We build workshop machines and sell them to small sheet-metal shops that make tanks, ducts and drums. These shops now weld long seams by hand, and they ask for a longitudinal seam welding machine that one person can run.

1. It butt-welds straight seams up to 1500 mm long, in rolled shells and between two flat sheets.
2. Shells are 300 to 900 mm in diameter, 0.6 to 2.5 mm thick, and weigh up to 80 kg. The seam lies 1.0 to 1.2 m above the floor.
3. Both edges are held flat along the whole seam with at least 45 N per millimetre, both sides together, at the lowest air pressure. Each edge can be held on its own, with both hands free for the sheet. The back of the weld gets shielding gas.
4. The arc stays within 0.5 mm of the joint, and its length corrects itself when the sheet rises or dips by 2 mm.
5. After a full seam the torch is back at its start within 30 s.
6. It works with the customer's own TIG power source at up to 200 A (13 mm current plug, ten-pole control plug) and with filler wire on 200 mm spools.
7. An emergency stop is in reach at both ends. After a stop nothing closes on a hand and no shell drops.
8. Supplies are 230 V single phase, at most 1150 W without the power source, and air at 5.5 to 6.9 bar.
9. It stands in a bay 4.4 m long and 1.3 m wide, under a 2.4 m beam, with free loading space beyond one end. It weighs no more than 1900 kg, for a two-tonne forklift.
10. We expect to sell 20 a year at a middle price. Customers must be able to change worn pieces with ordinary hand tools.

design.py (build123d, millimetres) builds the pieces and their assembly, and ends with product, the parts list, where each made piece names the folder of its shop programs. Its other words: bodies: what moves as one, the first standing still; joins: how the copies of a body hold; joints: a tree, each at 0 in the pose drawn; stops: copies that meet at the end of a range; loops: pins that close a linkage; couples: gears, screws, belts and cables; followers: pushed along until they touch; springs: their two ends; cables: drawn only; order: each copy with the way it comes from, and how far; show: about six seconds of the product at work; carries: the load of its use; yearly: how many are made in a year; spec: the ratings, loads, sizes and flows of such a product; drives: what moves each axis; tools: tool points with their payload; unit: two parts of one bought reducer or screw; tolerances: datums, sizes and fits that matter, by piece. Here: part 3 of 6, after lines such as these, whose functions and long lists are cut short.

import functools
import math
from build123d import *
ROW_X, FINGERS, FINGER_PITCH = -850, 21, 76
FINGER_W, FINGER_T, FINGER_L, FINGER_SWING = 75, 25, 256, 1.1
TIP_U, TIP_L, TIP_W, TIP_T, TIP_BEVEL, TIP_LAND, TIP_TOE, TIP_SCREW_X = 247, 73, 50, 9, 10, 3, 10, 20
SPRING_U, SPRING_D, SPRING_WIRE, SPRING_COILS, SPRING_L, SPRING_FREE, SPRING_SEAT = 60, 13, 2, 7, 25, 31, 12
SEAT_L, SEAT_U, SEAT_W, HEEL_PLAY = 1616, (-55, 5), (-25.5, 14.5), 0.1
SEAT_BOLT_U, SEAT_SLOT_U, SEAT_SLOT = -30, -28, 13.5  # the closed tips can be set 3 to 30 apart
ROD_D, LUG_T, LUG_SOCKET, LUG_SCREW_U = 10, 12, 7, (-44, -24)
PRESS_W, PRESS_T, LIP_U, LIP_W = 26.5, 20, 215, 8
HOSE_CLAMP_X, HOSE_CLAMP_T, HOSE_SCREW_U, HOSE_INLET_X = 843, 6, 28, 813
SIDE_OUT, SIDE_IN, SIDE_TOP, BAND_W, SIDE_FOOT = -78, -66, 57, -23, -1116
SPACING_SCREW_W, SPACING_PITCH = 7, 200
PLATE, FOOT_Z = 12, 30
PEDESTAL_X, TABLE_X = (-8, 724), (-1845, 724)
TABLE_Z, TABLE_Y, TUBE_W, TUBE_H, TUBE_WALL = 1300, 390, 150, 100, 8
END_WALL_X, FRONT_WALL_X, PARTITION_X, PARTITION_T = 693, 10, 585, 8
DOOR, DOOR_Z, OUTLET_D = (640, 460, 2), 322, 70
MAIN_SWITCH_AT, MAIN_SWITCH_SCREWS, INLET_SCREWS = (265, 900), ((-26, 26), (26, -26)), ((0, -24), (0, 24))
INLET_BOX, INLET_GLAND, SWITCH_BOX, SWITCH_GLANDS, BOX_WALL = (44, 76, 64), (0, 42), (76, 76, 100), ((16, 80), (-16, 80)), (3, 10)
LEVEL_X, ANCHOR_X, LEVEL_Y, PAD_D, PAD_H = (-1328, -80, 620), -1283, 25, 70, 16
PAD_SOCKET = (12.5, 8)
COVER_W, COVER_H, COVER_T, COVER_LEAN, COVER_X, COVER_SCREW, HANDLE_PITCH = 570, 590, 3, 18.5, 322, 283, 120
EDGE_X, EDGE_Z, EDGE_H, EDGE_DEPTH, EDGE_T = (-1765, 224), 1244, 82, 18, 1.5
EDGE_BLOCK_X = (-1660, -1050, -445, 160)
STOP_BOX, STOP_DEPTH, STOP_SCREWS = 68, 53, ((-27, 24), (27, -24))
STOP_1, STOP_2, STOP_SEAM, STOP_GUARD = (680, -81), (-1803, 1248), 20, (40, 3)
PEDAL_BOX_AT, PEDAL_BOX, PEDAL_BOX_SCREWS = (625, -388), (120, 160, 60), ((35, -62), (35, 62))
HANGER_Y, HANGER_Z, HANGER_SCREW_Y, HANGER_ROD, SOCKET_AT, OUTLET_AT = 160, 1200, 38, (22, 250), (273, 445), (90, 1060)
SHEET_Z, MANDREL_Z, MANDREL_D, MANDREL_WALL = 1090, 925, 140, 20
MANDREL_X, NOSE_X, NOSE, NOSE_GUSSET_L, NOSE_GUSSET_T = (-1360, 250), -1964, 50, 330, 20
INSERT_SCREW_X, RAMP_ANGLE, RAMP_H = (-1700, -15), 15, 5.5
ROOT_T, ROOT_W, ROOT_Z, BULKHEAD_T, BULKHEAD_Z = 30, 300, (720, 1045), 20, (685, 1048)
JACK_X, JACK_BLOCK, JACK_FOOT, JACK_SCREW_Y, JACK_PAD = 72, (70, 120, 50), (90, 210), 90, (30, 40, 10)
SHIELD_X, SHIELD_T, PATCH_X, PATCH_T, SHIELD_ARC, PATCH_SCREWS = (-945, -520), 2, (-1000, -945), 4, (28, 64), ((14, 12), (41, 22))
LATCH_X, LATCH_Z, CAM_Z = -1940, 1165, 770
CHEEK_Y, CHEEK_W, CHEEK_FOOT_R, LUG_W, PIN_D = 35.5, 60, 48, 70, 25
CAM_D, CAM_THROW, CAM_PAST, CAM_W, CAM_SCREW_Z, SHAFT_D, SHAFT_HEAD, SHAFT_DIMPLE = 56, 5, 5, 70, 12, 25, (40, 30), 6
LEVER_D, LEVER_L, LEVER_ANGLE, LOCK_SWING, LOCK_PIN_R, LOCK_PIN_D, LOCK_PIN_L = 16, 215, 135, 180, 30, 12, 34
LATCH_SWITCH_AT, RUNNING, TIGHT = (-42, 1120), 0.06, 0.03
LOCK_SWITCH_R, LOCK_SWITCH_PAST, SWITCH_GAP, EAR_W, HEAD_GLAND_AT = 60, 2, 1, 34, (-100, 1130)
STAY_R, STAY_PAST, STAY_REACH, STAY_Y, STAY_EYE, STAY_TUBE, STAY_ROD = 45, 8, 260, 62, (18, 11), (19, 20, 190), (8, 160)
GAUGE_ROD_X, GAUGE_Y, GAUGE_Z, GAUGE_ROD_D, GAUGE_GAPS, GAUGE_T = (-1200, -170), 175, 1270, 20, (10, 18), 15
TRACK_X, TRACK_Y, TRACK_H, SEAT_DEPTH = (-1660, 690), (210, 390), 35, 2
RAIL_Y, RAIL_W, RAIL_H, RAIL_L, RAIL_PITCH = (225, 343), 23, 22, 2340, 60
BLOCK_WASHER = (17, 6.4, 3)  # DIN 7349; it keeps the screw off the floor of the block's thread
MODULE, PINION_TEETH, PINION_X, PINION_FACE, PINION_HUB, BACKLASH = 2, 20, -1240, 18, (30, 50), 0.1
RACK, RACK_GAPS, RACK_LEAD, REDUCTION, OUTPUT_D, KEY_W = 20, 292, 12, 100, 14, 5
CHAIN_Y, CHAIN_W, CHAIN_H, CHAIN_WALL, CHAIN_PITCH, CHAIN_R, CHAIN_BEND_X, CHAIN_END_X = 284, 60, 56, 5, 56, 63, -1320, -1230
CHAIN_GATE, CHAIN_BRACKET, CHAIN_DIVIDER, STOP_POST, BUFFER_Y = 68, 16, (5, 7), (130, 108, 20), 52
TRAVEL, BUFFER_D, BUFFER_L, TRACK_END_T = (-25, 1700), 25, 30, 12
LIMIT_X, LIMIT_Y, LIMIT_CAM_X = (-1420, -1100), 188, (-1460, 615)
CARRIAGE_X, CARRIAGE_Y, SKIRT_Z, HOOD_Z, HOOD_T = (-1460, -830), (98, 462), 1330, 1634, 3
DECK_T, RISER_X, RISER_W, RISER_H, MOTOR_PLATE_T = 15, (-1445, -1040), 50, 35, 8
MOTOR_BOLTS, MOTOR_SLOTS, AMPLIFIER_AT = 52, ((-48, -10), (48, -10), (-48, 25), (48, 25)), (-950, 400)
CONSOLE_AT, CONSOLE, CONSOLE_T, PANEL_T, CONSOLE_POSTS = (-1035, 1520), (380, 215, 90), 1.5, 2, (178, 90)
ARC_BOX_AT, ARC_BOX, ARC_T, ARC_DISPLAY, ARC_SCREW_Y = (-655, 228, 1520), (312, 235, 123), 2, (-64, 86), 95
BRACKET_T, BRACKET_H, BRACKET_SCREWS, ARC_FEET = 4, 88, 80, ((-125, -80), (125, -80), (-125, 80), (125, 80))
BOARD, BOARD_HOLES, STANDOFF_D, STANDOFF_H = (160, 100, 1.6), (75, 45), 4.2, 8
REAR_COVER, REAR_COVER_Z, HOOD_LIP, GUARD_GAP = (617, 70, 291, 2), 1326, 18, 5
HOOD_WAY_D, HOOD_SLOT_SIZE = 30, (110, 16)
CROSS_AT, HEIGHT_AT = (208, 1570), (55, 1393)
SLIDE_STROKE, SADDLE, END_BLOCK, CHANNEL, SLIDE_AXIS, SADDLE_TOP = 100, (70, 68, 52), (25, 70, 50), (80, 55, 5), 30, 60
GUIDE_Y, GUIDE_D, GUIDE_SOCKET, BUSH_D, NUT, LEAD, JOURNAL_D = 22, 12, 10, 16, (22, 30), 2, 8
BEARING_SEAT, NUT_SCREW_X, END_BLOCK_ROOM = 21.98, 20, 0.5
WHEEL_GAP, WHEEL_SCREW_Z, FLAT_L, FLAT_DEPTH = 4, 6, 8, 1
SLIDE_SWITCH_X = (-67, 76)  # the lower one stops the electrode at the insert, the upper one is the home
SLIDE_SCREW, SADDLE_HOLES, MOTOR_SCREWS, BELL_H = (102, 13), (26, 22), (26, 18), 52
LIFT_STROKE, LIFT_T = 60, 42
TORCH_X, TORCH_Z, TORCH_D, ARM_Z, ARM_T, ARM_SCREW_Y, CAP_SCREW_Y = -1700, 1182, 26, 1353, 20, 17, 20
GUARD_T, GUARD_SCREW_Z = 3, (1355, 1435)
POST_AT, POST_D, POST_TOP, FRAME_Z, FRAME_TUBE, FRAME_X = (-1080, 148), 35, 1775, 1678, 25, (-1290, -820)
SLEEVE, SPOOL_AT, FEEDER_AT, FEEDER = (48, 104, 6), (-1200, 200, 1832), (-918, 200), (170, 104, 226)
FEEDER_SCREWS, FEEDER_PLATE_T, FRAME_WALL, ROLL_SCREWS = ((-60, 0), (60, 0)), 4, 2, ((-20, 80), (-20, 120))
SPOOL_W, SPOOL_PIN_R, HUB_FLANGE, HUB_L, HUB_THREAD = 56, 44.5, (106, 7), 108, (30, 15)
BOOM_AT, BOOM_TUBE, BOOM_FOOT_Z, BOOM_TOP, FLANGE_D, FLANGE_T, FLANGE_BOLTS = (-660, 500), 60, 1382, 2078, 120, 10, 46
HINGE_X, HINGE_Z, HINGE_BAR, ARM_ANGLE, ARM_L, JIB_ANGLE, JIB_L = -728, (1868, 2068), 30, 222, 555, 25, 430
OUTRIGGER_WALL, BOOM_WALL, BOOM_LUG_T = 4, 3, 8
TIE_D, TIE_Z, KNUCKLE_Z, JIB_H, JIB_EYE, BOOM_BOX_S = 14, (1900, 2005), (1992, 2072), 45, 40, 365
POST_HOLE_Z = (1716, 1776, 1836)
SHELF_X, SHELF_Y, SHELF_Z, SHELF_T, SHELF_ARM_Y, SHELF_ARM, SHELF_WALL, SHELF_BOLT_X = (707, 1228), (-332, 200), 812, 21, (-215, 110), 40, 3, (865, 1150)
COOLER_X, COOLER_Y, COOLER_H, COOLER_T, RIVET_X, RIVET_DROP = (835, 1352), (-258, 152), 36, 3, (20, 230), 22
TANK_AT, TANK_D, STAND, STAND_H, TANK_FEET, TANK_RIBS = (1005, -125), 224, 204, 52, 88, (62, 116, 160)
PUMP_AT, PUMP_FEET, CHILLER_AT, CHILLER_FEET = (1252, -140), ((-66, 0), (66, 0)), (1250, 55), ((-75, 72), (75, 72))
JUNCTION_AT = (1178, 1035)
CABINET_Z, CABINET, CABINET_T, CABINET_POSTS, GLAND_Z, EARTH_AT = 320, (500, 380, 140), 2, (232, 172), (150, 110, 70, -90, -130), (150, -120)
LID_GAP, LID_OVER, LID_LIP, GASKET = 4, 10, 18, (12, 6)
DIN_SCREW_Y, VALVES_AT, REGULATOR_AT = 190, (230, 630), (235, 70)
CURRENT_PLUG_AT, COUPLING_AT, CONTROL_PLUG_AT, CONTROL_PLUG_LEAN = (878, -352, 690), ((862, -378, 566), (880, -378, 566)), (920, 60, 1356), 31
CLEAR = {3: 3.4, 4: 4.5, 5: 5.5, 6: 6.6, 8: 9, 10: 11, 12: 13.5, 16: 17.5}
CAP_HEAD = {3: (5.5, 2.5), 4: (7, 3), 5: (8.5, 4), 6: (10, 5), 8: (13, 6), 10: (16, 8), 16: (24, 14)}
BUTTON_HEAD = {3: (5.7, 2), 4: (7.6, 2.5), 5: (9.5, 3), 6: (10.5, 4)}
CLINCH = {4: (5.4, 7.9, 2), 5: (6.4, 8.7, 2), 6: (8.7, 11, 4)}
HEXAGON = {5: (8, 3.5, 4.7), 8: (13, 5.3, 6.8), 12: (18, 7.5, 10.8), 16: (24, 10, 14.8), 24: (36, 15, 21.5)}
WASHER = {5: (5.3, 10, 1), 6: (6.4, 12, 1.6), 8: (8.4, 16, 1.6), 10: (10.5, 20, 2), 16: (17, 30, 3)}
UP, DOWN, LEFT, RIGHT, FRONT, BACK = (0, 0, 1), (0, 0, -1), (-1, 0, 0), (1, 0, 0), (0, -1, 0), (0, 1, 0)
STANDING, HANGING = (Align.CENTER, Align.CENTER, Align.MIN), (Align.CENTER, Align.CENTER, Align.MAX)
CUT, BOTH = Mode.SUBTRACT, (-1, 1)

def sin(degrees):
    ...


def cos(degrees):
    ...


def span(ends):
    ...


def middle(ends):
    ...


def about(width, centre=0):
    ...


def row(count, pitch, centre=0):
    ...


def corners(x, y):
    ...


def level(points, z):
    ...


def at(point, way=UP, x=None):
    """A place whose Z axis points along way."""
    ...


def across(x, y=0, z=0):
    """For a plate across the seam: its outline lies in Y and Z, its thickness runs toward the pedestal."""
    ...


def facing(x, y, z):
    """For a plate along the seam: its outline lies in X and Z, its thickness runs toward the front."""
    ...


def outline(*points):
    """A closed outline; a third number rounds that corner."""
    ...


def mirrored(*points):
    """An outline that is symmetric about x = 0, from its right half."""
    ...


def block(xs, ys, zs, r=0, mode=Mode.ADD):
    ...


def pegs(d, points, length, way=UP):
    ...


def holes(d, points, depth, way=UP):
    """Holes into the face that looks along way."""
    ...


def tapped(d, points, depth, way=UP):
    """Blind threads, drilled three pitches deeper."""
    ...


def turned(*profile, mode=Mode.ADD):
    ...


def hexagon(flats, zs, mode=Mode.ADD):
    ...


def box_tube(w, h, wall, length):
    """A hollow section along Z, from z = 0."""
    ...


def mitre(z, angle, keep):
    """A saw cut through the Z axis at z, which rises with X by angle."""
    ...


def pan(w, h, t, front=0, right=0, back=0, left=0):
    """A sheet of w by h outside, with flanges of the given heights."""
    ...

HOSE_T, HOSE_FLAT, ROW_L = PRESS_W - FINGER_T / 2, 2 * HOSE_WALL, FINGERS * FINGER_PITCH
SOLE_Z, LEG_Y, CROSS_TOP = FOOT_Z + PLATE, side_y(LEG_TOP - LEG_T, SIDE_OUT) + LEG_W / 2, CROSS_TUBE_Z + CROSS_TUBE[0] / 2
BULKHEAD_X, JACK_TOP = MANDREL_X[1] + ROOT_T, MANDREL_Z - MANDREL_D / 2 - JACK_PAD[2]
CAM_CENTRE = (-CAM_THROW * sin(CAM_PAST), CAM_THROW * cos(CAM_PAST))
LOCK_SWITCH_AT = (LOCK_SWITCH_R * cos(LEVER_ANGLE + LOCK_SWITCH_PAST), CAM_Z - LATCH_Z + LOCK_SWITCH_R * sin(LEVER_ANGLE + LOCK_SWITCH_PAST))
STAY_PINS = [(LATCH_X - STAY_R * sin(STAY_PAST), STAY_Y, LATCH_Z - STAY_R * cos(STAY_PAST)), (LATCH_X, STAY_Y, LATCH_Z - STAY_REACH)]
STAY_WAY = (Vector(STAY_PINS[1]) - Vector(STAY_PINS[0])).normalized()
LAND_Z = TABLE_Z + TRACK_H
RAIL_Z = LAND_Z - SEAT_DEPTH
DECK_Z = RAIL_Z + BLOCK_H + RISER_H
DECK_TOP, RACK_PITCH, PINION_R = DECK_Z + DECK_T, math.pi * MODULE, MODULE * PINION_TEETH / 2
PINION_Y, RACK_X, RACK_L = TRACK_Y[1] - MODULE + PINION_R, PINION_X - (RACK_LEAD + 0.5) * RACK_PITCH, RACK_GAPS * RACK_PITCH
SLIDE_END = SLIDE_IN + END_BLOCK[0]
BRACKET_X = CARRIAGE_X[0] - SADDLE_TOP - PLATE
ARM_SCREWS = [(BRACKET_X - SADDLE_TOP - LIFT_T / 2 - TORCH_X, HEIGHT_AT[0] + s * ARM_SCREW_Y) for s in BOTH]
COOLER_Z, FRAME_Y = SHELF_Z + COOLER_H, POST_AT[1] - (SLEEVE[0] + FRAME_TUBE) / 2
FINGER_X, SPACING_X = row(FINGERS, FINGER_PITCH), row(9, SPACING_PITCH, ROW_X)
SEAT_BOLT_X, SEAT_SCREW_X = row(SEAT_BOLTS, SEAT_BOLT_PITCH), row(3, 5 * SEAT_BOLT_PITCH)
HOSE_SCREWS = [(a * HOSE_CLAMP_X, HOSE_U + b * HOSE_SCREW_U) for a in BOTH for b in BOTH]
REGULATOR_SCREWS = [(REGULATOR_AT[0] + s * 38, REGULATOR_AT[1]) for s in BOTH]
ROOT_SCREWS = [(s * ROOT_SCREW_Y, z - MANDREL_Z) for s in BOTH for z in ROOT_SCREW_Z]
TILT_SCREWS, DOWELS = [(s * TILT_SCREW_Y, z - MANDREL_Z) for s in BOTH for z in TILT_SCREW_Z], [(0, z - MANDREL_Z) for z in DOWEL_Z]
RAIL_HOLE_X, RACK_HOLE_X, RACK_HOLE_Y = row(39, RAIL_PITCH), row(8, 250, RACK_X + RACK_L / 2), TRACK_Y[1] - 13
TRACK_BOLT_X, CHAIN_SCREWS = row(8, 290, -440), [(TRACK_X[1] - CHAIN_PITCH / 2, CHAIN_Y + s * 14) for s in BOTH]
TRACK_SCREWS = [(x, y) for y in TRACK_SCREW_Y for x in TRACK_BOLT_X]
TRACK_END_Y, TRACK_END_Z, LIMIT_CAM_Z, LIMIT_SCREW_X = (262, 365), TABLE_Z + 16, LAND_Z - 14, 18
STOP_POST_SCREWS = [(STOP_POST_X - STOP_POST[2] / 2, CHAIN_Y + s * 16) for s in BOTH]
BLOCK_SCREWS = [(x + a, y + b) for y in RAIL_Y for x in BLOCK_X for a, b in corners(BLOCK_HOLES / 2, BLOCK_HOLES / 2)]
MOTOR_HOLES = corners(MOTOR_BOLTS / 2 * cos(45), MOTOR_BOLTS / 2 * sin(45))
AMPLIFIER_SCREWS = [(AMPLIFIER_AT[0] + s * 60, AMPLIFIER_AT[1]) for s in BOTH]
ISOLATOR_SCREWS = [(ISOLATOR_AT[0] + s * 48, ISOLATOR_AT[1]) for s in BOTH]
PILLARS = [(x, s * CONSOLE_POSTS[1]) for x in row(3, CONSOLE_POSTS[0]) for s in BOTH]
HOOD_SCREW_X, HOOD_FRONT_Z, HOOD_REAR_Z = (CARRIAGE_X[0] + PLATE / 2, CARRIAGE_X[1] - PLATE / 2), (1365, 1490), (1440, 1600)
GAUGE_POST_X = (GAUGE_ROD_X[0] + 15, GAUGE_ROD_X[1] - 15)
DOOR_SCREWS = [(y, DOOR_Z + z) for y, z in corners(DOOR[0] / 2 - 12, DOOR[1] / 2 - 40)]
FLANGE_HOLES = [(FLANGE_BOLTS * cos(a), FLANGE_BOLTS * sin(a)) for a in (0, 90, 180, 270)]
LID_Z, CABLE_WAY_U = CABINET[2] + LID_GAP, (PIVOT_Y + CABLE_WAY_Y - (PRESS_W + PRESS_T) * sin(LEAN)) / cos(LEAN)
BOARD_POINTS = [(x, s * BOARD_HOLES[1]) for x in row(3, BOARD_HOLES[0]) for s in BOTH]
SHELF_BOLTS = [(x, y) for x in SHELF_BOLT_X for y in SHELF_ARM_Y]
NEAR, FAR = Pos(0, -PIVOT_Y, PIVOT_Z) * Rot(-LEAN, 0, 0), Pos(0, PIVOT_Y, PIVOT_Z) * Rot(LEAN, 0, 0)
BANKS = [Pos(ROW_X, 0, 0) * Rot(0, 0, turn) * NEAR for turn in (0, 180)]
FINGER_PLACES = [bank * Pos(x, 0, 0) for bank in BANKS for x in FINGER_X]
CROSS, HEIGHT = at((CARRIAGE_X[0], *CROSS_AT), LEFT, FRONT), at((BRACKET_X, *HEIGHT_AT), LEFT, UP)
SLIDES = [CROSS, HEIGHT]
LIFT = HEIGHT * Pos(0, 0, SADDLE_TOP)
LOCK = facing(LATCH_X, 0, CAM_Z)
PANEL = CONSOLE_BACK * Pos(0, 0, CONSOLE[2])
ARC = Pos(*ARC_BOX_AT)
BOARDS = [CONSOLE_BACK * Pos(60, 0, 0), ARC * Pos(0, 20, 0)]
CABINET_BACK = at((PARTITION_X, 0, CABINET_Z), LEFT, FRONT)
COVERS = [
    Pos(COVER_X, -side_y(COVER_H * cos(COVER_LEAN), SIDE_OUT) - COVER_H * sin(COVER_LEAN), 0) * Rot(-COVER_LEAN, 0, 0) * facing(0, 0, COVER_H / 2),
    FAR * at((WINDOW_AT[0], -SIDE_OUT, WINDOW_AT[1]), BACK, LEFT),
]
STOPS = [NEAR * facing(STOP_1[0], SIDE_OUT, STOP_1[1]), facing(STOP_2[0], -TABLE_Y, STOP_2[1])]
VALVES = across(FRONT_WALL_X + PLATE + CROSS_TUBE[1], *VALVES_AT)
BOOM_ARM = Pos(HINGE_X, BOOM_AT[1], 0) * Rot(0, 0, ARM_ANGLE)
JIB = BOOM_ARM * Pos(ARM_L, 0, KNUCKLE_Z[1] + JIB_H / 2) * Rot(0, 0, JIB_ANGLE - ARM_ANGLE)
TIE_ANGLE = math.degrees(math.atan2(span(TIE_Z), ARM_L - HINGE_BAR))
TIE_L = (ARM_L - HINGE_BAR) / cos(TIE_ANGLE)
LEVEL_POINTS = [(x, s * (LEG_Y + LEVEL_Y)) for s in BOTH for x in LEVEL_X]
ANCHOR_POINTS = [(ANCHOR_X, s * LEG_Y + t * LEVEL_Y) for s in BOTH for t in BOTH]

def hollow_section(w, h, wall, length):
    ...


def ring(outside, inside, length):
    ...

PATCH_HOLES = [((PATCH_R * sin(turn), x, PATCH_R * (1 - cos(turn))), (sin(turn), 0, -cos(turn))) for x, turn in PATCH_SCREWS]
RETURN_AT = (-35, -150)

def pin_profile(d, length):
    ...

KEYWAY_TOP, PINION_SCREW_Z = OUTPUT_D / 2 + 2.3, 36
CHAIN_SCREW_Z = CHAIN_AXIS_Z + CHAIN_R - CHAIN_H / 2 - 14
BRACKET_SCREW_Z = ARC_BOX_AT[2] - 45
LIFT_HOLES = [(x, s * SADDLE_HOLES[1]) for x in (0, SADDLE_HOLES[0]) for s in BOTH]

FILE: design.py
def make_feeder_beam():
    return hollow_section(FRAME_TUBE, FRAME_TUBE, FRAME_WALL, span(FRAME_X))


def make_spool_arm():
    return hollow_section(FRAME_TUBE, FRAME_TUBE, FRAME_WALL, SPOOL_AT[1] + FRAME_TUBE / 2 - FRAME_Y)


def make_spool_strut():
    rise = SPOOL_AT[2] - FRAME_Z - FRAME_TUBE
    with BuildPart() as p:
        block(about(FRAME_TUBE), about(FRAME_TUBE), (0, rise + 25))
        holes(CLEAR[10], [(0, FRAME_TUBE / 2, rise)], FRAME_TUBE, BACK)
    return p.part


FEEDER_Z, ROLL_THREADS = FRAME_Z + 8, [(x, -FEEDER[1] / 2, z) for x, z in ROLL_SCREWS]


def make_feeder_plate():
    with BuildPart() as p:
        block(about(FEEDER[0] + 10), (FRAME_Y + FRAME_TUBE / 2 - FEEDER_AT[1], FEEDER[1] / 2), (0, FEEDER_PLATE_T), 2)
        holes(CLEAR[6], level(FEEDER_SCREWS, FEEDER_PLATE_T), FEEDER_PLATE_T)
    return p.part


def make_spool_hub():
    """Takes the S200 spool of EN ISO 544: bore 50.5, 55 wide, a drive hole of 10 at 44.5 from the axis."""
    d, t = HUB_FLANGE
    with BuildPart() as p:
        turned((0, 0), (d / 2, 0), (d / 2, t), (25, t), (25, HUB_L - 1), (24, HUB_L), (0, HUB_L))
        pegs(9, [(0, -SPOOL_PIN_R, t)], 14)
        holes(10, [(0, 0, 0)], 22, DOWN)
        holes(HUB_THREAD[0], [(0, 0, HUB_L)], HUB_THREAD[1] + 5)
    return p.part


def make_spool_nut():
    """Its sleeve keeps the spool on the drive pin; the hub's end is the origin."""
    r, sleeve = HUB_THREAD[0] / 2, HUB_FLANGE[1] + SPOOL_W - HUB_L
    with BuildPart() as p:
        turned((0, -HUB_THREAD[1]), (r, -HUB_THREAD[1]), (r, 0), (25.2, 0), (25.2, sleeve), (28, sleeve), (28, 0), (30, 2), (30, 18), (24, 24), (0, 24))
        with PolarLocations(32, 10):
            Cylinder(4, 24, align=STANDING, mode=CUT)
    return p.part


def make_feeder():
    length, w, h = FEEDER
    with BuildPart() as p:
        block(about(length), about(w), (0, h), 3)
        extrude(Plane.XZ * outline((-62, h), (62, h), (52, h + 34, 8), (-52, h + 34, 8)), 9, both=True)
        block(about(84), about(18), (h, h + 22), mode=CUT)
        holes(6, level(FEEDER_SCREWS, 0), 12, DOWN)
        holes(5, ROLL_THREADS, 16, FRONT)
    return p.part


def make_feeder_drive():
    """The four rolls under their guard with the pressure arms above, and round the corner the panel with its knobs."""
    length, w, h = FEEDER
    x = length / 2 + 4
    with BuildPart() as p:
        extrude(outline((-78, 95), (-48, 58), (8, 58), (38, 95), (38, 140), (-78, 140)), 42)
        pegs(38, [(x, 162, 0) for x in (-48, 6)], 34)
        block((-72, 32), (138, 168), (0, 24))
        pegs(16, [(x, 160, 16) for x in (-70, 30)], 66, BACK)
        block((14, 52), (196, 232), (0, 30), 4)
        pegs(16, [(38, 146, 20)], 26, RIGHT)
        block((0, x), (58, 70), (0, 2))
        block((x - 4, x), (0, h), (-w, 2))
        pegs(46, [(x, 142, 4 - w / 2)], 3, RIGHT)
        pegs(30, [(x, 142, 4 - w / 2)], 21, RIGHT)
        with Locations(*[at((x + 3, 142, 4 - w / 2), RIGHT, BACK) * Rot(0, 0, a) * Pos(20, 0, 0) for a in row(11, 27)]):
            Box(5, 1, 1, mode=CUT)
        pegs(22, [(x, z, 18 - w / 2) for z in (32, 74)], 18, RIGHT)
        pegs(8, [(x, z, -30 - w / 2) for z in (28, 58, 88)], 14, RIGHT)
        holes(CLEAR[5], level(ROLL_SCREWS, 42), 42)
        holes(10, level(ROLL_SCREWS, 42), 4)
    return p.part


# ---------------------------------------------------------------- hose boom
def make_outrigger():
    return hollow_section(BOOM_TUBE, BOOM_TUBE, OUTRIGGER_WALL, BOOM_AT[0] + BOOM_TUBE / 2 - CARRIAGE_X[1])


def flange(hole):
    with BuildPart() as p:
        pegs(FLANGE_D, [(0, 0, 0)], FLANGE_T)
        holes(hole, level(FLANGE_HOLES, FLANGE_T), FLANGE_T)
    return p.part


def make_boom_base():
    return flange(8)


def make_boom_foot():
    return flange(CLEAR[8])


def make_boom_post():
    foot = BOOM_FOOT_Z + 2 * FLANGE_T
    with BuildPart() as p:
        box_tube(BOOM_TUBE, BOOM_TUBE, BOOM_WALL, BOOM_TOP - foot)
        holes(8, [(BOOM_TUBE / 2, 0, z - foot) for z in POST_HOLE_Z], BOOM_WALL, RIGHT)
    return p.part


def make_boom_lug():
    reach = BOOM_AT[0] - BOOM_TUBE / 2 - HINGE_X
    with BuildPart() as p:
        extrude(outline((reach, -24), (reach, 24), (-24, 24, 20), (-24, -24, 20)), BOOM_LUG_T)
        holes(CLEAR[12], [(0, 0, BOOM_LUG_T)], BOOM_LUG_T)
    return p.part


def make_hinge_bar():
    with BuildPart() as p:
        block(about(HINGE_BAR), about(HINGE_BAR), (0, span(HINGE_Z)))
        tapped(12, [(0, 0, span(HINGE_Z))], 25)
        tapped(12, [(0, 0, 0)], 25, DOWN)
    return p.part


def make_boom_arm():
    return hollow_section(50, HINGE_BAR, BOOM_WALL, ARM_L - HINGE_BAR)


def make_boom_tie():
    with BuildPart() as p:
        pegs(TIE_D, [(0, 0, -10)], TIE_L + 20)
        mitre(0, TIE_ANGLE, Keep.TOP)
        mitre(TIE_L, TIE_ANGLE, Keep.BOTTOM)
    return p.part


def make_knuckle():
    with BuildPart() as p:
        block(about(HINGE_BAR), about(HINGE_BAR), (0, span(KNUCKLE_Z)))
        tapped(12, [(0, 0, span(KNUCKLE_Z))], 25)
    return p.part


def make_jib_eye():
    with BuildPart() as p:
        block(about(JIB_EYE), about(HINGE_BAR), about(JIB_H))
        holes(CLEAR[12], [(0, 0, JIB_H / 2)], JIB_H)
    return p.part


def make_jib():
    """The box's screws go in through the rear wall and bear on the front one."""
    with BuildPart() as p:
        box_tube(JIB_H, HINGE_BAR, BOOM_WALL, JIB_L)
        for d, side in ((CLEAR[6], 1), (12, -1)):
            holes(d, [(0, side * HINGE_BAR / 2, BOOM_BOX_S - JIB_EYE / 2 + s * 60) for s in BOTH], BOOM_WALL, (0, side, 0))
    return p.part


def make_boom_box():
    with BuildPart() as p:
        block(about(200), (-68, 42), (0, 50), 3)
        pegs(20, [(22, 4, 50)], 18)
        holes(12, [(22, 4, 68)], 10)
        extrude(Plane.XY.offset(50) * outline((28, 4, 5), (58, -17, 16), (88, 4, 5), (58, 25, 16)), 3)
        pegs(30, [(58, 4, 50)], 12)
        pegs(18, [(58, 4, 62)], 4)
        pegs(6, [(38, 4, 53), (78, 4, 53)], 2)
        holes(7, [(0, 2, 50), (0, 18, 50)], 3)
        pegs(8, [(-25, -8, 50), (-25, -44, 50), (88, -44, 50)], 3)
        pegs(16, [(100, 28, 25)], 14, RIGHT)
        holes(6, [(s * 60, 0, 0) for s in BOTH], 12, DOWN)
    return p.part


# ---------------------------------------------------------------- shelf and water cooler
SHELF_ARM_X = END_WALL_X + PLATE + 8


def make_shelf_strap():
    with BuildPart() as p:
        block(about(SHELF_ARM + 10), (-285, 0), (0, 8))
    return p.part


def make_shelf_arm():
    with BuildPart() as p:
        box_tube(SHELF_ARM, SHELF_ARM, SHELF_WALL, 480)
        for d, side in ((CLEAR[8], 1), (15, -1)):
            holes(d, [(0, side * SHELF_ARM / 2, x - SHELF_ARM_X) for x in SHELF_BOLT_X], SHELF_WALL, (0, side, 0))
    return p.part


def make_shelf():
    with BuildPart() as p:
        block(about(span(SHELF_X)), about(span(SHELF_Y)), (0, SHELF_T))
        holes(CLEAR[8], [(x - middle(SHELF_X), y - middle(SHELF_Y), SHELF_T) for x, y in SHELF_BOLTS], SHELF_T)
    return p.part


COOLER = at((middle(COOLER_X), middle(COOLER_Y), COOLER_Z), DOWN, RIGHT)
COOLER_FEET = [(at_x + a, at_y + b) for (at_x, at_y), feet in ((PUMP_AT, PUMP_FEET), (CHILLER_AT, CHILLER_FEET)) for a, b in feet]


def make_cooler_tray():
    """Drawn lying on its top."""
    def on_top(points):
        return [(x - middle(COOLER_X), middle(COOLER_Y) - y, COOLER_T) for x, y in points]

    with BuildPart() as p:
        pan(span(COOLER_X), span(COOLER_Y), COOLER_T, *[COOLER_H] * 4)
        holes(CLINCH[6][0], on_top(COOLER_FEET), COOLER_T)
        holes(9, [(x, span(COOLER_Y) / 2, RIVET_DROP) for x in RIVET_X], COOLER_T, BACK)
    return p.part


def make_rivet_nut():
    # The tray's face is z = 0; the bulge that setting raises behind it is left off
    with BuildPart() as p:
        turned((3, 1.5), (6.5, 1.5, 1), (6.5, 0), (4.5, 0), (4.5, -12), (3, -12))
    return p.part


def make_tray_boss():
    return ring(25, 8, COOLER_H - COOLER_T)


def make_tank_stand():
    """Drawn lying on its top."""
    with BuildPart() as p:
        pan(STAND, STAND + 12, COOLER_T, front=STAND_H, back=STAND_H)
        holes(CLINCH[6][0], level(corners(TANK_FEET, TANK_FEET), COOLER_T), COOLER_T)
    return p.part

def make_tank():
    r = TANK_D / 2
    with BuildPart() as p:
        block(about(STAND + 8), about(STAND + 8), (0, 14), 14)
        turned((0, 14), (r - 22, 14), (r, 40, 20), (r, 192), (r + 3, 196), (r + 3, 222, 10), (r - 8, 256, 20), (76, 258), (76, 280), (0, 280))
        for z in TANK_RIBS:
            turned((r - 1, z - 4), (r + 1.5, z - 1.5), (r + 1.5, z + 1.5), (r - 1, z + 4))
        turned((0, 20), (r - 28, 20), (r - 5, 44), (r - 5, 222), (r - 16, 250), (70, 252), (70, 280), (0, 280), mode=CUT)
        pegs(18, [((r - 3) * cos(-50), (r - 3) * sin(-50), 85)], 22, (cos(-50), sin(-50), 0))
        holes(CLEAR[6], level(corners(TANK_FEET, TANK_FEET), 14), 14)
        holes(12, level(corners(TANK_FEET, TANK_FEET), 14), 2)
    return p.part


def make_tank_cap():
    with BuildPart() as p:
        turned((76, 262), (88, 262), (88, 296, 4), (70, 296), (70, 286), (0, 286), (0, 280), (76, 280))
        with PolarLocations(92, 4, 40):
            with Locations((0, 0, 284)):
                Box(22, 30, 14)
    return p.part


def make_pump():
    """Motor with its fan grille to the front, terminal box on top and the pump head behind."""
    with BuildPart() as p:
        block(about(150), (-45, 45), (0, 6), 5)
        block(about(60), (-40, 40), (6, 16))
        pegs(116, [(0, -98, 62)], 52, BACK)
        pegs(100, [(0, -46, 62)], 112, BACK)
        pegs(70, [(0, 66, 62)], 34, BACK)
        with Locations(*[Pos(0, 10, 62) * Rot(0, a, 0) for a in range(-60, 61, 20)]):
            Box(114, 112, 3)
        block((-28, 52), (-70, 10), (108, 152), 5)
        with Locations(*[(x, -98, 62 + z) for x in row(7, 13) for z in row(7, 13) if 0 < math.hypot(x, z) < 46]):
            Box(9, 8, 9, mode=CUT)
        holes(CLEAR[6], level(PUMP_FEET, 6), 6)
    return p.part


def make_chiller():
    """A small condensing unit: the compressor's dome on its finned block."""
    with BuildPart() as p:
        block(about(180), (-85, 85), (0, 5), 6)
        block(about(180), (-85, 58), (5, 228), 8)
        turned((0, 228), (56, 228), (56, 275, 35), (0, 275))
        with Locations(*[(90, -14, z) for z in row(9, 20, 118)]):
            Box(8, 110, 8, mode=CUT)
        holes(CLEAR[6], level(CHILLER_FEET, 5), 5)
        holes(5, [(JUNCTION_AT[0] - CHILLER_AT[0] + 15, -85, JUNCTION_AT[1] - COOLER_Z + z) for z in (-40, 20)], 12, FRONT)
    return p.part


def make_junction_box():
    with BuildPart() as p:
        block(about(84), about(116), (0, 100), 8)
        for y in (-24, 22):
            holes(34, [(-14, y, 100)], 2)
            pegs(26, [(-14, y, 98)], 2)
        holes(CLEAR[5], [(15, z, 100) for z in (-40, 20)], 100)
        holes(10, [(15, z, 100) for z in (-40, 20)], 90)
    return p.part


# ---------------------------------------------------------------- electrics and air
def make_cabinet():
    """Back, roof and floor in one; the sides are welded in all round, and the roof has no opening."""
    w, h, depth = CABINET
    with BuildPart() as p:
        pan(w, h, CABINET_T, front=depth, back=depth)
        holes(CLEAR[5], level(corners(*CABINET_POSTS), CABINET_T) + [(s * DIN_SCREW_Y, 0, CABINET_T) for s in BOTH] + [(-EARTH_AT[0], EARTH_AT[1], CABINET_T)], CABINET_T)
    return p.part


def make_cabinet_side():
    half, depth = CABINET[1] / 2 - CABINET_T, CABINET[2]
    with BuildPart() as p:
        extrude(mirrored((half, CABINET_T, CABINET_T), (half, depth)), CABINET_T)
        holes(20.5, [(z, depth / 2, CABINET_T) for z in GLAND_Z], CABINET_T)
    return p.part


def make_cabinet_lid():
    """Drawn lying on its face; its lips reach over the gasket. The shut cabinet sheds its 25 W at 8 K over the room."""
    with BuildPart() as p:
        pan(CABINET[0] + 2 * LID_OVER, CABINET[1] + 2 * LID_OVER, CABINET_T, *[LID_LIP] * 4)
        holes(CLEAR[5], level(corners(*CABINET_POSTS) + [(-EARTH_AT[0], -EARTH_AT[1])], CABINET_T), CABINET_T)
    return p.part


def make_lid_gasket():
    """The cabinet's rim squeezes it by a third."""
    w, t = GASKET
    with BuildPart() as p:
        for rim, mode in ((w, Mode.ADD), (-w, CUT)):
            block(about(CABINET[0] - CABINET_T + rim), about(CABINET[1] - CABINET_T + rim), (-t, 0), mode=mode)
    return p.part


def make_din_rail():
    """Top-hat rail 35 x 7.5 to EN 60715."""
    with BuildPart() as p:
        extrude(Plane.YZ * mirrored((13.5, 0), (13.5, 6.5), (17.5, 6.5), (17.5, 7.5), (12.5, 7.5), (12.5, 1)), DIN_SCREW_Y + 15, both=True)
        holes(CLEAR[5], [(s * DIN_SCREW_Y, 0, 1) for s in BOTH], 1)
    return p.part


def rail_device(w, h, depth):
    """A device that clips on the top-hat rail, with a terminal step above and below."""
    with BuildPart() as p:
        block(about(w), about(h), (3, depth - 18))
        block(about(w), about(h - 34), (depth - 18, depth))
        block(about(w), about(35), (6.5, 7.5), mode=CUT)
        block(about(w), about(31), (3, 6.5), mode=CUT)
    return p.part


DEVICES = {"Breaker": (-160, (36, 85, 75)), "Drive terminals": (-118, (36, 55, 50)), "Terminal block": (-50, (90, 55, 50)),
           "Safety relay": (18, (23, 100, 115)), "Contactor": (62, (45, 77, 90)), "Power supply": (135, (63, 125, 118))}


def make_gland():
    with BuildPart() as p:
        pegs(20, [(0, 0, 0)], 9, DOWN)
        hexagon(24, (0, 5))
        turned((0, 5), (12, 5), (12, 24, 4), (0, 24))
        holes(14, [(0, 0, 24)], 33)
    return p.part


def make_head_gland():
    with BuildPart() as p:
        pegs(16, [(0, 0, 0)], 8, DOWN)
        hexagon(19, (0, 3.5))
        turned((0, 3.5), (7.6, 3.5), (7.6, 5.5), (10.6, 5.5), (10.6, 25, 4), (0, 25))
        holes(8, [(0, 0, 25)], 33)
    return p.part


def make_gland_nut():
    with BuildPart() as p:
        hexagon(26, (0, 6))
        holes(20, [(0, 0, 6)], 6)
    return p.part


def make_mains_inlet():
    with BuildPart() as p:
        block(about(34), about(60), (0, 4), 3)
        block(about(34), about(36), (4, 42), 4)
        pegs(22, [(0, 0, 0)], 16, DOWN)
        holes(CLEAR[4], level(INLET_SCREWS, 4), 4)
    return p.part


def back_box(size, bore, screw_points, glands, side):
    """It closes in a part's terminals behind the wall, with glands in its roof (side 1) or floor (-1)."""
    (w, h, depth), (wall, boss) = size, BOX_WALL
    with BuildPart() as p:
        block(about(w), about(h), (0, depth), 5)
        holes(bore, [(0, 0, 0)], 20, DOWN)
        block(about(w - 2 * wall), sorted((side * (h / 2 - boss), side * (wall - h / 2))), (20, depth - wall), 2, CUT)
        holes(4, level(screw_points, 0), 14, DOWN)
        holes(20, [(x, side * h / 2, z) for x, z in glands], boss, (0, side, 0))
    return p.part


def make_inlet_box():
    return back_box(INLET_BOX, 32, INLET_SCREWS, [INLET_GLAND], 1)


def make_switch_box():
    return back_box(SWITCH_BOX, 56, MAIN_SWITCH_SCREWS, SWITCH_GLANDS, -1)


def make_pedal_box():
    w, h, depth = PEDAL_BOX
    with BuildPart() as p:
        block(about(w), about(h), (0, depth), 6)
        chamfer(p.edges().group_by(Axis.Z)[-1], 2)
        holes(CLEAR[4], [(-a, b, depth) for a, b in PEDAL_BOX_SCREWS], depth)
        holes(9, [(-a, b, depth) for a, b in PEDAL_BOX_SCREWS], depth - 6)
    return p.part


def make_main_switch():
    with BuildPart() as p:
        block(about(66), about(66), (0, 6), 5)
        pegs(48, [(0, 0, 0)], 62, DOWN)
        pegs(52, [(0, 0, 6)], 12)
        block(about(12), about(50), (18, 36), 4)
        holes(CLEAR[4], [(-a, b, 6) for a, b in MAIN_SWITCH_SCREWS], 6)
    return p.part


def grommet(d, t):
    """For a hole of d in a wall of t, which lies under z = 0."""
    r = d / 2
    with BuildPart() as p:
        turned((r - 3, -t - 2.5), (r - 0.5, -t - 2.5), (r + 1, -t - 1), (r + 1, -t), (r, -t), (r, 0), (r + 4, 0), (r + 4, 2.5, 1.5), (r - 3, 2.5))
    return p.part


def make_slot_grommet():
    w, h = HOOD_SLOT_SIZE
    with BuildPart() as p:
        for rim, zs, r in ((0, (-HOOD_T, 0), 1), (1, (-HOOD_T - 2, -HOOD_T), 2), (2, (0, 2), 3)):
            block(about(w + 2 * rim), about(h + 2 * rim), zs, r)
        block(about(w - 5), about(h - 5), (-HOOD_T - 2, 2), 2, CUT)
    return p.part


def make_current_plug():
    """A 13 mm welding plug to EN 60974-12 in its rubber grip."""
    with BuildPart() as p:
        turned((0, 0), (11, 0), (12, -25), (17, -45), (17, -100, 3), (6.5, -100), (6.5, -122), (0, -122))
        holes(18, [(0, 0, 0)], 90)
    return p.part


def make_water_coupling():
    with BuildPart() as p:
        turned((0, 0), (5, 0), (5, -12), (7, -12), (7, -42), (8.5, -42), (8.5, -68), (4.5, -68), (4.5, -80), (0, -80))
        holes(6, [(0, 0, 0)], 80)
    return p.part


def make_control_plug():
    with BuildPart() as p:
        block(about(40), about(36), about(78), 4)
        block((20, 32), about(28), (-22, 34), 3)
        pegs(9, [(0, -18, z) for z in (-22, 22)], 5, FRONT)
        holes(6, [(-20, 0, 0)], 40, LEFT)
    return p.part


def make_stop_box():
    with BuildPart() as p:
        block(about(STOP_BOX), about(STOP_BOX), (0, STOP_DEPTH), 6)
        chamfer(p.edges().group_by(Axis.Z)[-1], 2)
        block(about(STOP_BOX), about(STOP_BOX), about(1, STOP_SEAM), mode=CUT)  # where the lid meets the base
        block(about(STOP_BOX - 2), about(STOP_BOX - 2), about(1, STOP_SEAM), 5)
        holes(CLEAR[4], level(STOP_SCREWS, STOP_DEPTH), STOP_DEPTH)
        holes(8, level(STOP_SCREWS, STOP_DEPTH), 10)
    return p.part


def make_stop_button():
    with BuildPart() as p:
        turned((0, 0), (14.5, 0), (14.5, 20), (20, 22), (20, 35, 5), (0, 35))
    return p.part


def make_stop_guard():
    """Two wings keep a passing shell off the far button."""
    h, t = STOP_GUARD
    with BuildPart() as p:
        block(about(STOP_BOX), about(36), (0, t))
        for s in BOTH:
            extrude(Plane.YZ.offset(s * (STOP_BOX - t) / 2) * mirrored((32, 0), (24, h, 5)), t / 2, both=True)
        holes(29, [(0, 0, t)], t)
    return p.part


def make_pedal():
    """A foot switch under its hood, which is open to the front."""
    with BuildPart() as p:
        extrude(Plane.XZ * outline((-50, 0), (50, 0), (50, 92, 38), (-50, 92, 38)), 95, both=True)
        extrude(Plane.YZ * outline((-95, 45), (-40, 92), (-95, 92)), 50, both=True, mode=CUT)
        extrude(Plane.XZ.offset(-55) * outline((-47, 4), (47, 4), (47, 89, 35), (-47, 89, 35)), 150, mode=CUT)
        extrude(Plane.YZ * outline((-80, 4), (55, 4), (55, 40), (-80, 22)), 34, both=True)
    return p.part


def make_regulator():
    """Shut-off valve, filter regulator and gauge, hanging from their flange."""
    with BuildPart() as p:
        block(about(96), about(24), (-4, 0), 4)
        pegs(16, [(0, 0, -4)], 150, DOWN)
        pegs(40, [(0, 0, -62)], 58, DOWN)
        block(about(46), about(42), (-204, -152), 5)
        pegs(36, [(-23, 0, -178)], 34, LEFT)
        pegs(14, [(0, 0, -204)], 26, DOWN)
        pegs(44, [(23, 0, -178)], 24, RIGHT)
        holes(38, [(47, 0, -178)], 2, RIGHT)
        with Locations(*[at((45, 0, -178), RIGHT, UP) * Rot(0, 0, a) * Pos(15, 0, 0) for a in row(11, 27)]):
            Box(5, 1, 1, mode=CUT)
        holes(CLEAR[6], [(x - REGULATOR_AT[0], 0, 0) for x, _ in REGULATOR_SCREWS], 4)
    return p.part


def make_valve_block():
    """Each clamp's valve has a coil to fill and one to vent, and shuts its hose off when both are dead."""
    with BuildPart() as p:
        block(about(126), about(60), (0, 20), 2)
        for x, end in zip(row(3, 30), (-60, -60, -30)):
            block(about(22, x), (end, 60), (20, 52), 2)
        holes(CLEAR[5], [(s * 55, 0, 20) for s in BOTH], 20)
    return p.part


# ---------------------------------------------------------------- standard fasteners
def shank(d, length):
    turned((0, 0), (d / 2, 0), (d / 2, min(0.6, 0.12 * d) - length), (d / 2 - min(0.6, 0.12 * d), -length), (0, -length))


@functools.cache
def fastener(standard, d, length):
    with BuildPart() as p:
        shank(d, length)
        if standard == "ISO4762":
            head, key = CAP_HEAD[d]
            turned((0, 0), (head / 2, 0), (head / 2, 0.9 * d), (head / 2 - 0.09 * d, d), (0, d))
            hexagon(key, (0.45 * d, d), CUT)
        elif standard == "ISO7380":
            head, key = BUTTON_HEAD[d]
            turned((0, 0), (head / 2, 0), (head / 2, 0.08 * d), (0.45 * head, 0.22 * d), (0.66 * key, 0.55 * d), (0, 0.55 * d))
            hexagon(key, (0.22 * d, 0.55 * d), CUT)
        elif standard == "ISO4017":
            hexagon(HEXAGON[d][0], (0, HEXAGON[d][1]))
        else:
            hexagon(d / 2, (-0.39 * length, 0), CUT)
    return p.part


def nut(d, height=None):
    with BuildPart() as p:
        hexagon(HEXAGON[d][0], (0, height or HEXAGON[d][2]))
        holes(d, [(0, 0, 0)], HEXAGON[d][2], DOWN)
    return p.part


def dowel(d, length):
    with BuildPart() as p:
        turned(*pin_profile(d, length))
    return p.part


def washer(d):
    return ring(WASHER[d][1], WASHER[d][0], WASHER[d][2])


def clinch_nut(d):
    shank_d, body_d, height = CLINCH[d]
    with BuildPart() as p:
        turned((d / 2, -0.9), (shank_d / 2, -0.9), (shank_d / 2, 0), (body_d / 2, 0), (body_d / 2, height), (d / 2, height))
    return p.part


def on(place, points, way=UP):
    return [place * at(p, way) for p in points]


HERE = Pos()
CAP, BUTTON, HEX, GRUB = "ISO4762", "ISO7380", "ISO4017", "ISO4026"
ROOT_WASHERS = on(across(BULKHEAD_X + BULKHEAD_T, 0, MANDREL_Z), level(ROOT_SCREWS, 0))
SEAT_WASHERS = [bank * at((x, SEAT_BOLT_U, SEAT_W[0]), DOWN) for bank in BANKS for x in SEAT_BOLT_X]
SPRING_SEATS = [finger * at((0, SPRING_U, SPRING_SEAT - FINGER_T / 2), DOWN) for finger in FINGER_PLACES]
LUGS = [bank * at((s * SEAT_L / 2, 0, 0), (s, 0, 0), BACK) for bank in BANKS for s in BOTH]
CAM = LOCK * Pos(*CAM_CENTRE, -CAM_W / 2) * Rot(0, 0, CAM_PAST)
LOCK_SHAFT = LOCK * Rot(0, 0, LEVER_ANGLE) * at((0, 0, CHEEK_Y + PLATE + 0.5), DOWN, RIGHT)
PINION = Pos(PINION_X, PINION_Y, LAND_Z)
TRAVEL_DRIVE = Pos(PINION_X, PINION_Y, DECK_Z)
WHEEL = CROSS * at((SLIDE_END + WHEEL_GAP, 0, SLIDE_AXIS), LEFT, BACK)
BELL = HEIGHT * at((SLIDE_END, 0, SLIDE_AXIS), RIGHT, BACK)
TORCH_ARM = Pos(TORCH_X, 0, ARM_Z)
GUARD = facing(BRACKET_X + PLATE / 2, HEIGHT_AT[0] - CHANNEL[0] / 2, middle(GUARD_SCREW_Z))
LIMIT_CAMS = [facing(x, TRACK_Y[0], LIMIT_CAM_Z) for x in LIMIT_CAM_X]
FLANGE = Pos(*BOOM_AT, BOOM_FOOT_Z)
FEEDER_PLACE = Pos(*FEEDER_AT, FEEDER_Z)
TANK = Pos(*TANK_AT, COOLER_Z + STAND_H)
JUNCTION = facing(JUNCTION_AT[0], CHILLER_AT[1] - 85, JUNCTION_AT[1])
INLET = across(END_WALL_X + PLATE, *SOCKET_AT)
MAIN_SWITCH = at((FRONT_WALL_X, *MAIN_SWITCH_AT), LEFT, FRONT)
CONTROL_PLUG = Pos(*CONTROL_PLUG_AT) * Rot(0, CONTROL_PLUG_LEAN, 0)
REAR_Y = CARRIAGE_Y[1] + REAR_COVER[3]
RETURN_LUG = at((MANDREL_X[1], RETURN_AT[0], MANDREL_Z + RETURN_AT[1]), LEFT, DOWN)
LID_EARTH = CABINET_BACK * Pos(-EARTH_AT[0], EARTH_AT[1], LID_Z)
EARTH_WASHERS = [CABINET_BACK * Pos(-EARTH_AT[0], EARTH_AT[1], CABINET_T), LID_EARTH * at((0, 0, 0), DOWN)]
MOTOR_WASHERS = on(TRAVEL_DRIVE, level(MOTOR_SLOTS, -MOTOR_PLATE_T), DOWN)
ARC_SIDES = [ARC * at((s * ARC_BOX[0] / 2, t * ARC_SCREW_Y, 15), (s, 0, 0)) for s in BOTH for t in BOTH]
ARM_WASHERS = on(TORCH_ARM, level(ARM_SCREWS, 0), DOWN)
HANGER = across(TABLE_X[1] + PLATE, HANGER_Y, HANGER_Z)
GLANDS = [CABINET_BACK * at((s * CABINET[0] / 2, z, CABINET[2] / 2), (s, 0, 0)) for s in BOTH for z in GLAND_Z]
BEHIND_INLET, BEHIND_SWITCH = at((END_WALL_X, *SOCKET_AT), LEFT, FRONT), across(FRONT_WALL_X + PLATE, *MAIN_SWITCH_AT)
MAINS_GLANDS = [BEHIND_INLET * at((INLET_GLAND[0], INLET_BOX[1] / 2, INLET_GLAND[1]), BACK), *on(BEHIND_SWITCH, [(x, -SWITCH_BOX[1] / 2, z) for x, z in SWITCH_GLANDS], FRONT)]
PEDAL_BOX_PLACE = NEAR * at((PEDAL_BOX_AT[0], SIDE_IN, PEDAL_BOX_AT[1]), BACK, LEFT)
ROOT = across(MANDREL_X[1], 0, MANDREL_Z)
SHIELD, PATCH = (at((xs[0], -(MANDREL_D / 2 + t) * cos(SHIELD_ARC[0]), MANDREL_Z + (MANDREL_D / 2 + t) * sin(SHIELD_ARC[0])), (0, cos(SHIELD_ARC[0]), -sin(SHIELD_ARC[0])), (0, sin(SHIELD_ARC[0]), cos(SHIELD_ARC[0])))
                 for xs, t in ((SHIELD_X, SHIELD_T), (PATCH_X, PATCH_T)))
LEVER_FACE = CHEEK_Y + PLATE + 0.5 + (SHAFT_HEAD[1] - LEVER_D) / 2
LOCK_SWITCH = at((LATCH_X + LOCK_SWITCH_AT[0], SWITCH_GAP - LEVER_FACE, LATCH_Z + LOCK_SWITCH_AT[1]), BACK)
SLIDE_SWITCHES = on(HEIGHT, [(x, CHANNEL[0] / 2 - CHANNEL[2], SLIDE_AXIS) for x in SLIDE_SWITCH_X], BACK)
STAY_ENDS = [Pos(0, (STAY_EYE[1] + 1) / 2, 0) * at(pin, STAY_WAY * s, Vector(BACK).cross(STAY_WAY * s)) for pin, s in zip(STAY_PINS, (1, -1))]
FLANGE_WASHERS = on(FLANGE, level(FLANGE_HOLES, 2 * FLANGE_T))

# name: standard, thread, length, and the places of the heads' bearing faces
SCREWS = {
    "Levelling screw": (HEX, 12, 60, on(HERE, level(LEVEL_POINTS, PAD_H - PAD_SOCKET[1] + 60))),
    "Anchor screw": (HEX, 12, 70, on(HERE, level(ANCHOR_POINTS, 72))),  # they stand backed off; once the frame is level they are run 18 mm into anchors in the floor and locked
    "Spacing screw": (GRUB, 12, 25, [bank * at((x - ROW_X, SEAT_U[0] - 25, SPACING_SCREW_W), FRONT) for bank in BANKS for x in SPACING_X]),
    "Hose screw": (CAP, 6, 25, [p for bank in BANKS for p in on(bank, level(HOSE_SCREWS, PRESS_W - HOSE_FLAT - HOSE_CLAMP_T), DOWN)]),
    "Seat screw": (CAP, 6, 50, [bank * at((x, SEAT_SLOT_U, SEAT_W[0]), DOWN) for bank in BANKS for x in SEAT_SCREW_X]),
    "Seat bolt": (CAP, 10, 70, [p * Pos(0, 0, WASHER[10][2]) for p in SEAT_WASHERS]),
    "Lug screw": (CAP, 6, 25, [lug * Pos(u, 0, LUG_T) for lug in LUGS for u in LUG_SCREW_U]),
    "Tip screw": (BUTTON, 5, 20, [finger * Pos(s * TIP_SCREW_X, TIP_U, 0) for finger in FINGER_PLACES for s in BOTH]),
    "Insert screw": (CAP, 6, 16, on(HERE, [(x, 0, SHEET_Z - 7) for x in INSERT_SCREW_X])),
    "Root screw": (CAP, 16, 50, [p * Pos(0, 0, WASHER[16][2]) for p in ROOT_WASHERS]),
    "Tilt screw": (HEX, 16, 50, on(ROOT, level(TILT_SCREWS, ROOT_T - 50), DOWN)),
    "Patch screw": (BUTTON, 5, 10, [PATCH * at(point, way) for point, way in PATCH_HOLES]),
    "Return screw": (CAP, 10, 20, [RETURN_LUG * Pos(0, 0, 3)]),
    "Jack screw": (HEX, 24, 100, [Pos(JACK_X, 0, JACK_TOP - HEXAGON[24][1])]),
    "Jack bolt": (CAP, 6, 20, on(HERE, [(JACK_X, s * JACK_SCREW_Y, CROSS_TOP + PLATE) for s in BOTH])),
    "Pin screw": (GRUB, 8, 16, [Pos(LATCH_X, 0, LATCH_Z + (PIN_D - RUNNING) / 2 + 16)]),
    "Cam screw": (GRUB, 8, 20, [CAM * at((SHAFT_DIMPLE - SHAFT_D / 2 - 20, -CAM_THROW, CAM_SCREW_Z), LEFT)]),
    "Lever screw": (GRUB, 6, 6, [LOCK_SHAFT * at((0, 0, -(SHAFT_HEAD[1] + LEVER_D) / 2 - 6), DOWN)]),
    "Gauge screw": (CAP, 6, 30, [Pos(x, GAUGE_Y, GAUGE_Z + GAUGE_ROD_D / 2) for x in GAUGE_POST_X]),
    "Door screw": (BUTTON, 6, 12, on(across(FRONT_WALL_X - DOOR[2]), level(DOOR_SCREWS, 0), DOWN)),
    "Track bolt": (CAP, 8, 35, on(HERE, [(x, CHAIN_Y, LAND_Z - 11) for x in TRACK_BOLT_X])),
    "Track screw": (GRUB, 8, 30, on(HERE, level(TRACK_SCREWS, TABLE_Z + 30))),
    "Rail screw": (CAP, 6, 25, on(HERE, [(middle(TRACK_X) + x, y, RAIL_Z + RAIL_H - 9) for y in RAIL_Y for x in RAIL_HOLE_X])),
    "Rack screw": (CAP, 6, 25, on(HERE, [(x, RACK_HOLE_Y, RAIL_Z + RACK - 7) for x in RACK_HOLE_X])),
    "Chain screw": (CAP, 6, 16, on(HERE, level(CHAIN_SCREWS, LAND_Z + CHAIN_WALL))),
    "Track end screw": (CAP, 8, 25, on(HERE, [(TRACK_X[1] + TRACK_END_T, y, TRACK_END_Z) for y in TRACK_END_Y], RIGHT)),
    "Stop post screw": (CAP, 8, 120, on(HERE, level(STOP_POST_SCREWS, LAND_Z + STOP_POST[1]))),
    "Limit cam screw": (CAP, 5, 40, [cam * Pos(s * LIMIT_SCREW_X, -12, 30) for cam in LIMIT_CAMS for s in BOTH]),
    "Block screw": (CAP, 6, 60, on(HERE, level(BLOCK_SCREWS, DECK_TOP + BLOCK_WASHER[2]))),
    "Motor screw": (CAP, 5, 16, on(TRAVEL_DRIVE, level(MOTOR_HOLES, -MOTOR_PLATE_T), DOWN)),
    "Motor plate screw": (CAP, 6, 20, [p * Pos(0, 0, WASHER[6][2]) for p in MOTOR_WASHERS]),
    "Pinion screw": (GRUB, 6, 8, [PINION * at((0, OUTPUT_D / 2 + 8, PINION_SCREW_Z), BACK)]),
    "Amplifier screw": (CAP, 5, 12, on(HERE, level(AMPLIFIER_SCREWS, DECK_TOP + 3))),
    "Isolator screw": (CAP, 5, 12, on(HERE, level(ISOLATOR_SCREWS, DECK_TOP + 3))),
    "Chain post screw": (CAP, 6, 25, on(HERE, [(CHAIN_END_X + 10, CHAIN_Y + s * 16, CHAIN_SCREW_Z) for s in BOTH], RIGHT)),
    "Hood screw": (BUTTON, 5, 10, on(HERE, [(x, CARRIAGE_Y[0] - HOOD_T, z) for x in HOOD_SCREW_X for z in HOOD_FRONT_Z], FRONT)),
    "Rear cover screw": (BUTTON, 5, 10, on(HERE, [(x, REAR_Y, z) for x in HOOD_SCREW_X for z in HOOD_REAR_Z], BACK)),
    "Panel screw": (BUTTON, 5, 10, on(PANEL, level(PILLARS, PANEL_T))),
    "Board screw": (BUTTON, 3, 6, [p for board in BOARDS for p in on(board, level(BOARD_POINTS, STANDOFF_H + BOARD[2]))]),
    "Bracket screw": (CAP, 6, 12, on(HERE, [(CARRIAGE_X[1] + BRACKET_T, ARC_BOX_AT[1] + s * BRACKET_SCREWS, BRACKET_SCREW_Z) for s in BOTH], RIGHT)),
    "Chassis screw": (BUTTON, 4, 6, on(ARC, level(ARC_FEET, ARC_T))),
    "Arc cover screw": (BUTTON, 4, 8, [p * Pos(0, 0, ARC_T) for p in ARC_SIDES]),
    "Slide screw": (CAP, 6, 60, [p for slide in SLIDES for p in on(slide, level(corners(*SLIDE_SCREW), CHANNEL[1] - 7))]),
    "Saddle screw": (CAP, 6, 25, on(CROSS, level(corners(*SADDLE_HOLES), SADDLE_TOP + PLATE))),
    "Wheel screw": (GRUB, 5, 6, [WHEEL * at((JOURNAL_D / 2 - FLAT_DEPTH + 6, 0, -WHEEL_SCREW_Z), RIGHT)]),
    "Bell screw": (CAP, 5, 70, on(BELL, level(corners(*MOTOR_SCREWS), BELL_H + 6))),
    "Guard screw": (BUTTON, 5, 10, on(GUARD, [(0, z - middle(GUARD_SCREW_Z), GUARD_T) for z in GUARD_SCREW_Z])),
    "Lift screw": (CAP, 6, 45, on(LIFT, level(LIFT_HOLES, LIFT_T - 7))),
    "Nut screw": (GRUB, 5, 10, [slide * Pos(NUT_SCREW_X, 0, SLIDE_AXIS + NUT[0] / 2 + 10) for slide in SLIDES]),
    "Arm screw": (CAP, 6, 30, [p * Pos(0, 0, WASHER[6][2]) for p in ARM_WASHERS]),
    "Torch screw": (CAP, 6, 40, on(TORCH_ARM, [(-22, s * CAP_SCREW_Y, ARM_T / 2) for s in BOTH], LEFT)),

    "Sleeve screw": (CAP, 6, 10, [at((POST_AT[0], POST_AT[1] - POST_D / 2 - 10, FRAME_Z + 65), FRONT)]),
    "Hub screw": (CAP, 10, 45, [at((SPOOL_AT[0], SPOOL_AT[1] + FRAME_TUBE, SPOOL_AT[2]), BACK)]),
    "Feeder screw": (CAP, 6, 12, on(FEEDER_PLACE, level(FEEDER_SCREWS, -FEEDER_PLATE_T), DOWN)),
    "Roll screw": (CAP, 5, 50, on(FEEDER_PLACE, [(x, y - 38, z) for x, y, z in ROLL_THREADS], FRONT)),
    "Flange bolt": (HEX, 8, 20, [p * Pos(0, 0, WASHER[8][2]) for p in FLANGE_WASHERS]),
    "Hinge bolt": (HEX, 12, 30, [BOOM_ARM * Pos(0, 0, HINGE_Z[1] + BOOM_LUG_T), BOOM_ARM * at((0, 0, HINGE_Z[0] - BOOM_LUG_T), DOWN)]),
    "Jib bolt": (HEX, 12, 65, [JIB * Pos(0, 0, JIB_H / 2)]),
    "Boom box screw": (CAP, 6, 12, on(JIB, [(BOOM_BOX_S + s * 60, BOOM_WALL - HINGE_BAR / 2, 0) for s in BOTH], BACK)),
    "Edge screw": (BUTTON, 5, 10, on(HERE, [(x, -TABLE_Y - 6, EDGE_Z - EDGE_H / 2) for x in EDGE_BLOCK_X], DOWN)),
    "Handle screw": (BUTTON, 6, 12, [cover * at((0, s * HANDLE_PITCH / 2, 0), DOWN) for cover in COVERS for s in BOTH]),
    "Cover screw": (BUTTON, 6, 12, on(COVERS[1], [(0, s * COVER_SCREW, COVER_T) for s in BOTH])),
    "Stop box screw": (CAP, 4, 50, [p for box in STOPS for p in on(box, level(STOP_SCREWS, STOP_DEPTH - 10))]),
    "Hanger screw": (CAP, 8, 40, on(HANGER, [(s * HANGER_SCREW_Y, 0, 30) for s in BOTH])),
    "Inlet screw": (CAP, 4, 25, on(INLET, level(INLET_SCREWS, 4))),
    "Main switch screw": (CAP, 4, 25, on(MAIN_SWITCH, [(-a, b, 6) for a, b in MAIN_SWITCH_SCREWS])),
    "Pedal box screw": (CAP, 4, 16, on(PEDAL_BOX_PLACE, [(-a, b, 6) for a, b in PEDAL_BOX_SCREWS])),
    "Shelf bolt": (CAP, 8, 40, on(HERE, level(SHELF_BOLTS, SHELF_Z - SHELF_T - SHELF_WALL), DOWN)),
    "Cooler screw": (CAP, 6, 16, on(HERE, level(COOLER_FEET[:2], COOLER_Z + 6) + level(COOLER_FEET[2:], COOLER_Z + 5))),
    "Tank screw": (CAP, 6, 20, on(TANK, level(corners(TANK_FEET, TANK_FEET), 12))),
    "Junction screw": (CAP, 5, 20, on(JUNCTION, [(15, z, 10) for z in (-40, 20)])),
    "Din screw": (BUTTON, 5, 10, on(CABINET_BACK, [(s * DIN_SCREW_Y, 0, CABINET_T + 1) for s in BOTH])),
    "Earth screw": (CAP, 5, 10, [EARTH_WASHERS[0] * Pos(0, 0, WASHER[5][2])]),
    "Lid earth screw": (BUTTON, 5, 10, [LID_EARTH * Pos(0, 0, CABINET_T)]),
    "Lid screw": (BUTTON, 5, 10, on(CABINET_BACK, level(corners(*CABINET_POSTS), LID_Z + CABINET_T))),
    "Regulator screw": (CAP, 6, 16, on(NEAR, level(REGULATOR_SCREWS, PRESS_W - 4), DOWN)),
    "Valve screw": (CAP, 5, 25, on(VALVES, [(s * 55, 0, 20) for s in BOTH])),
}
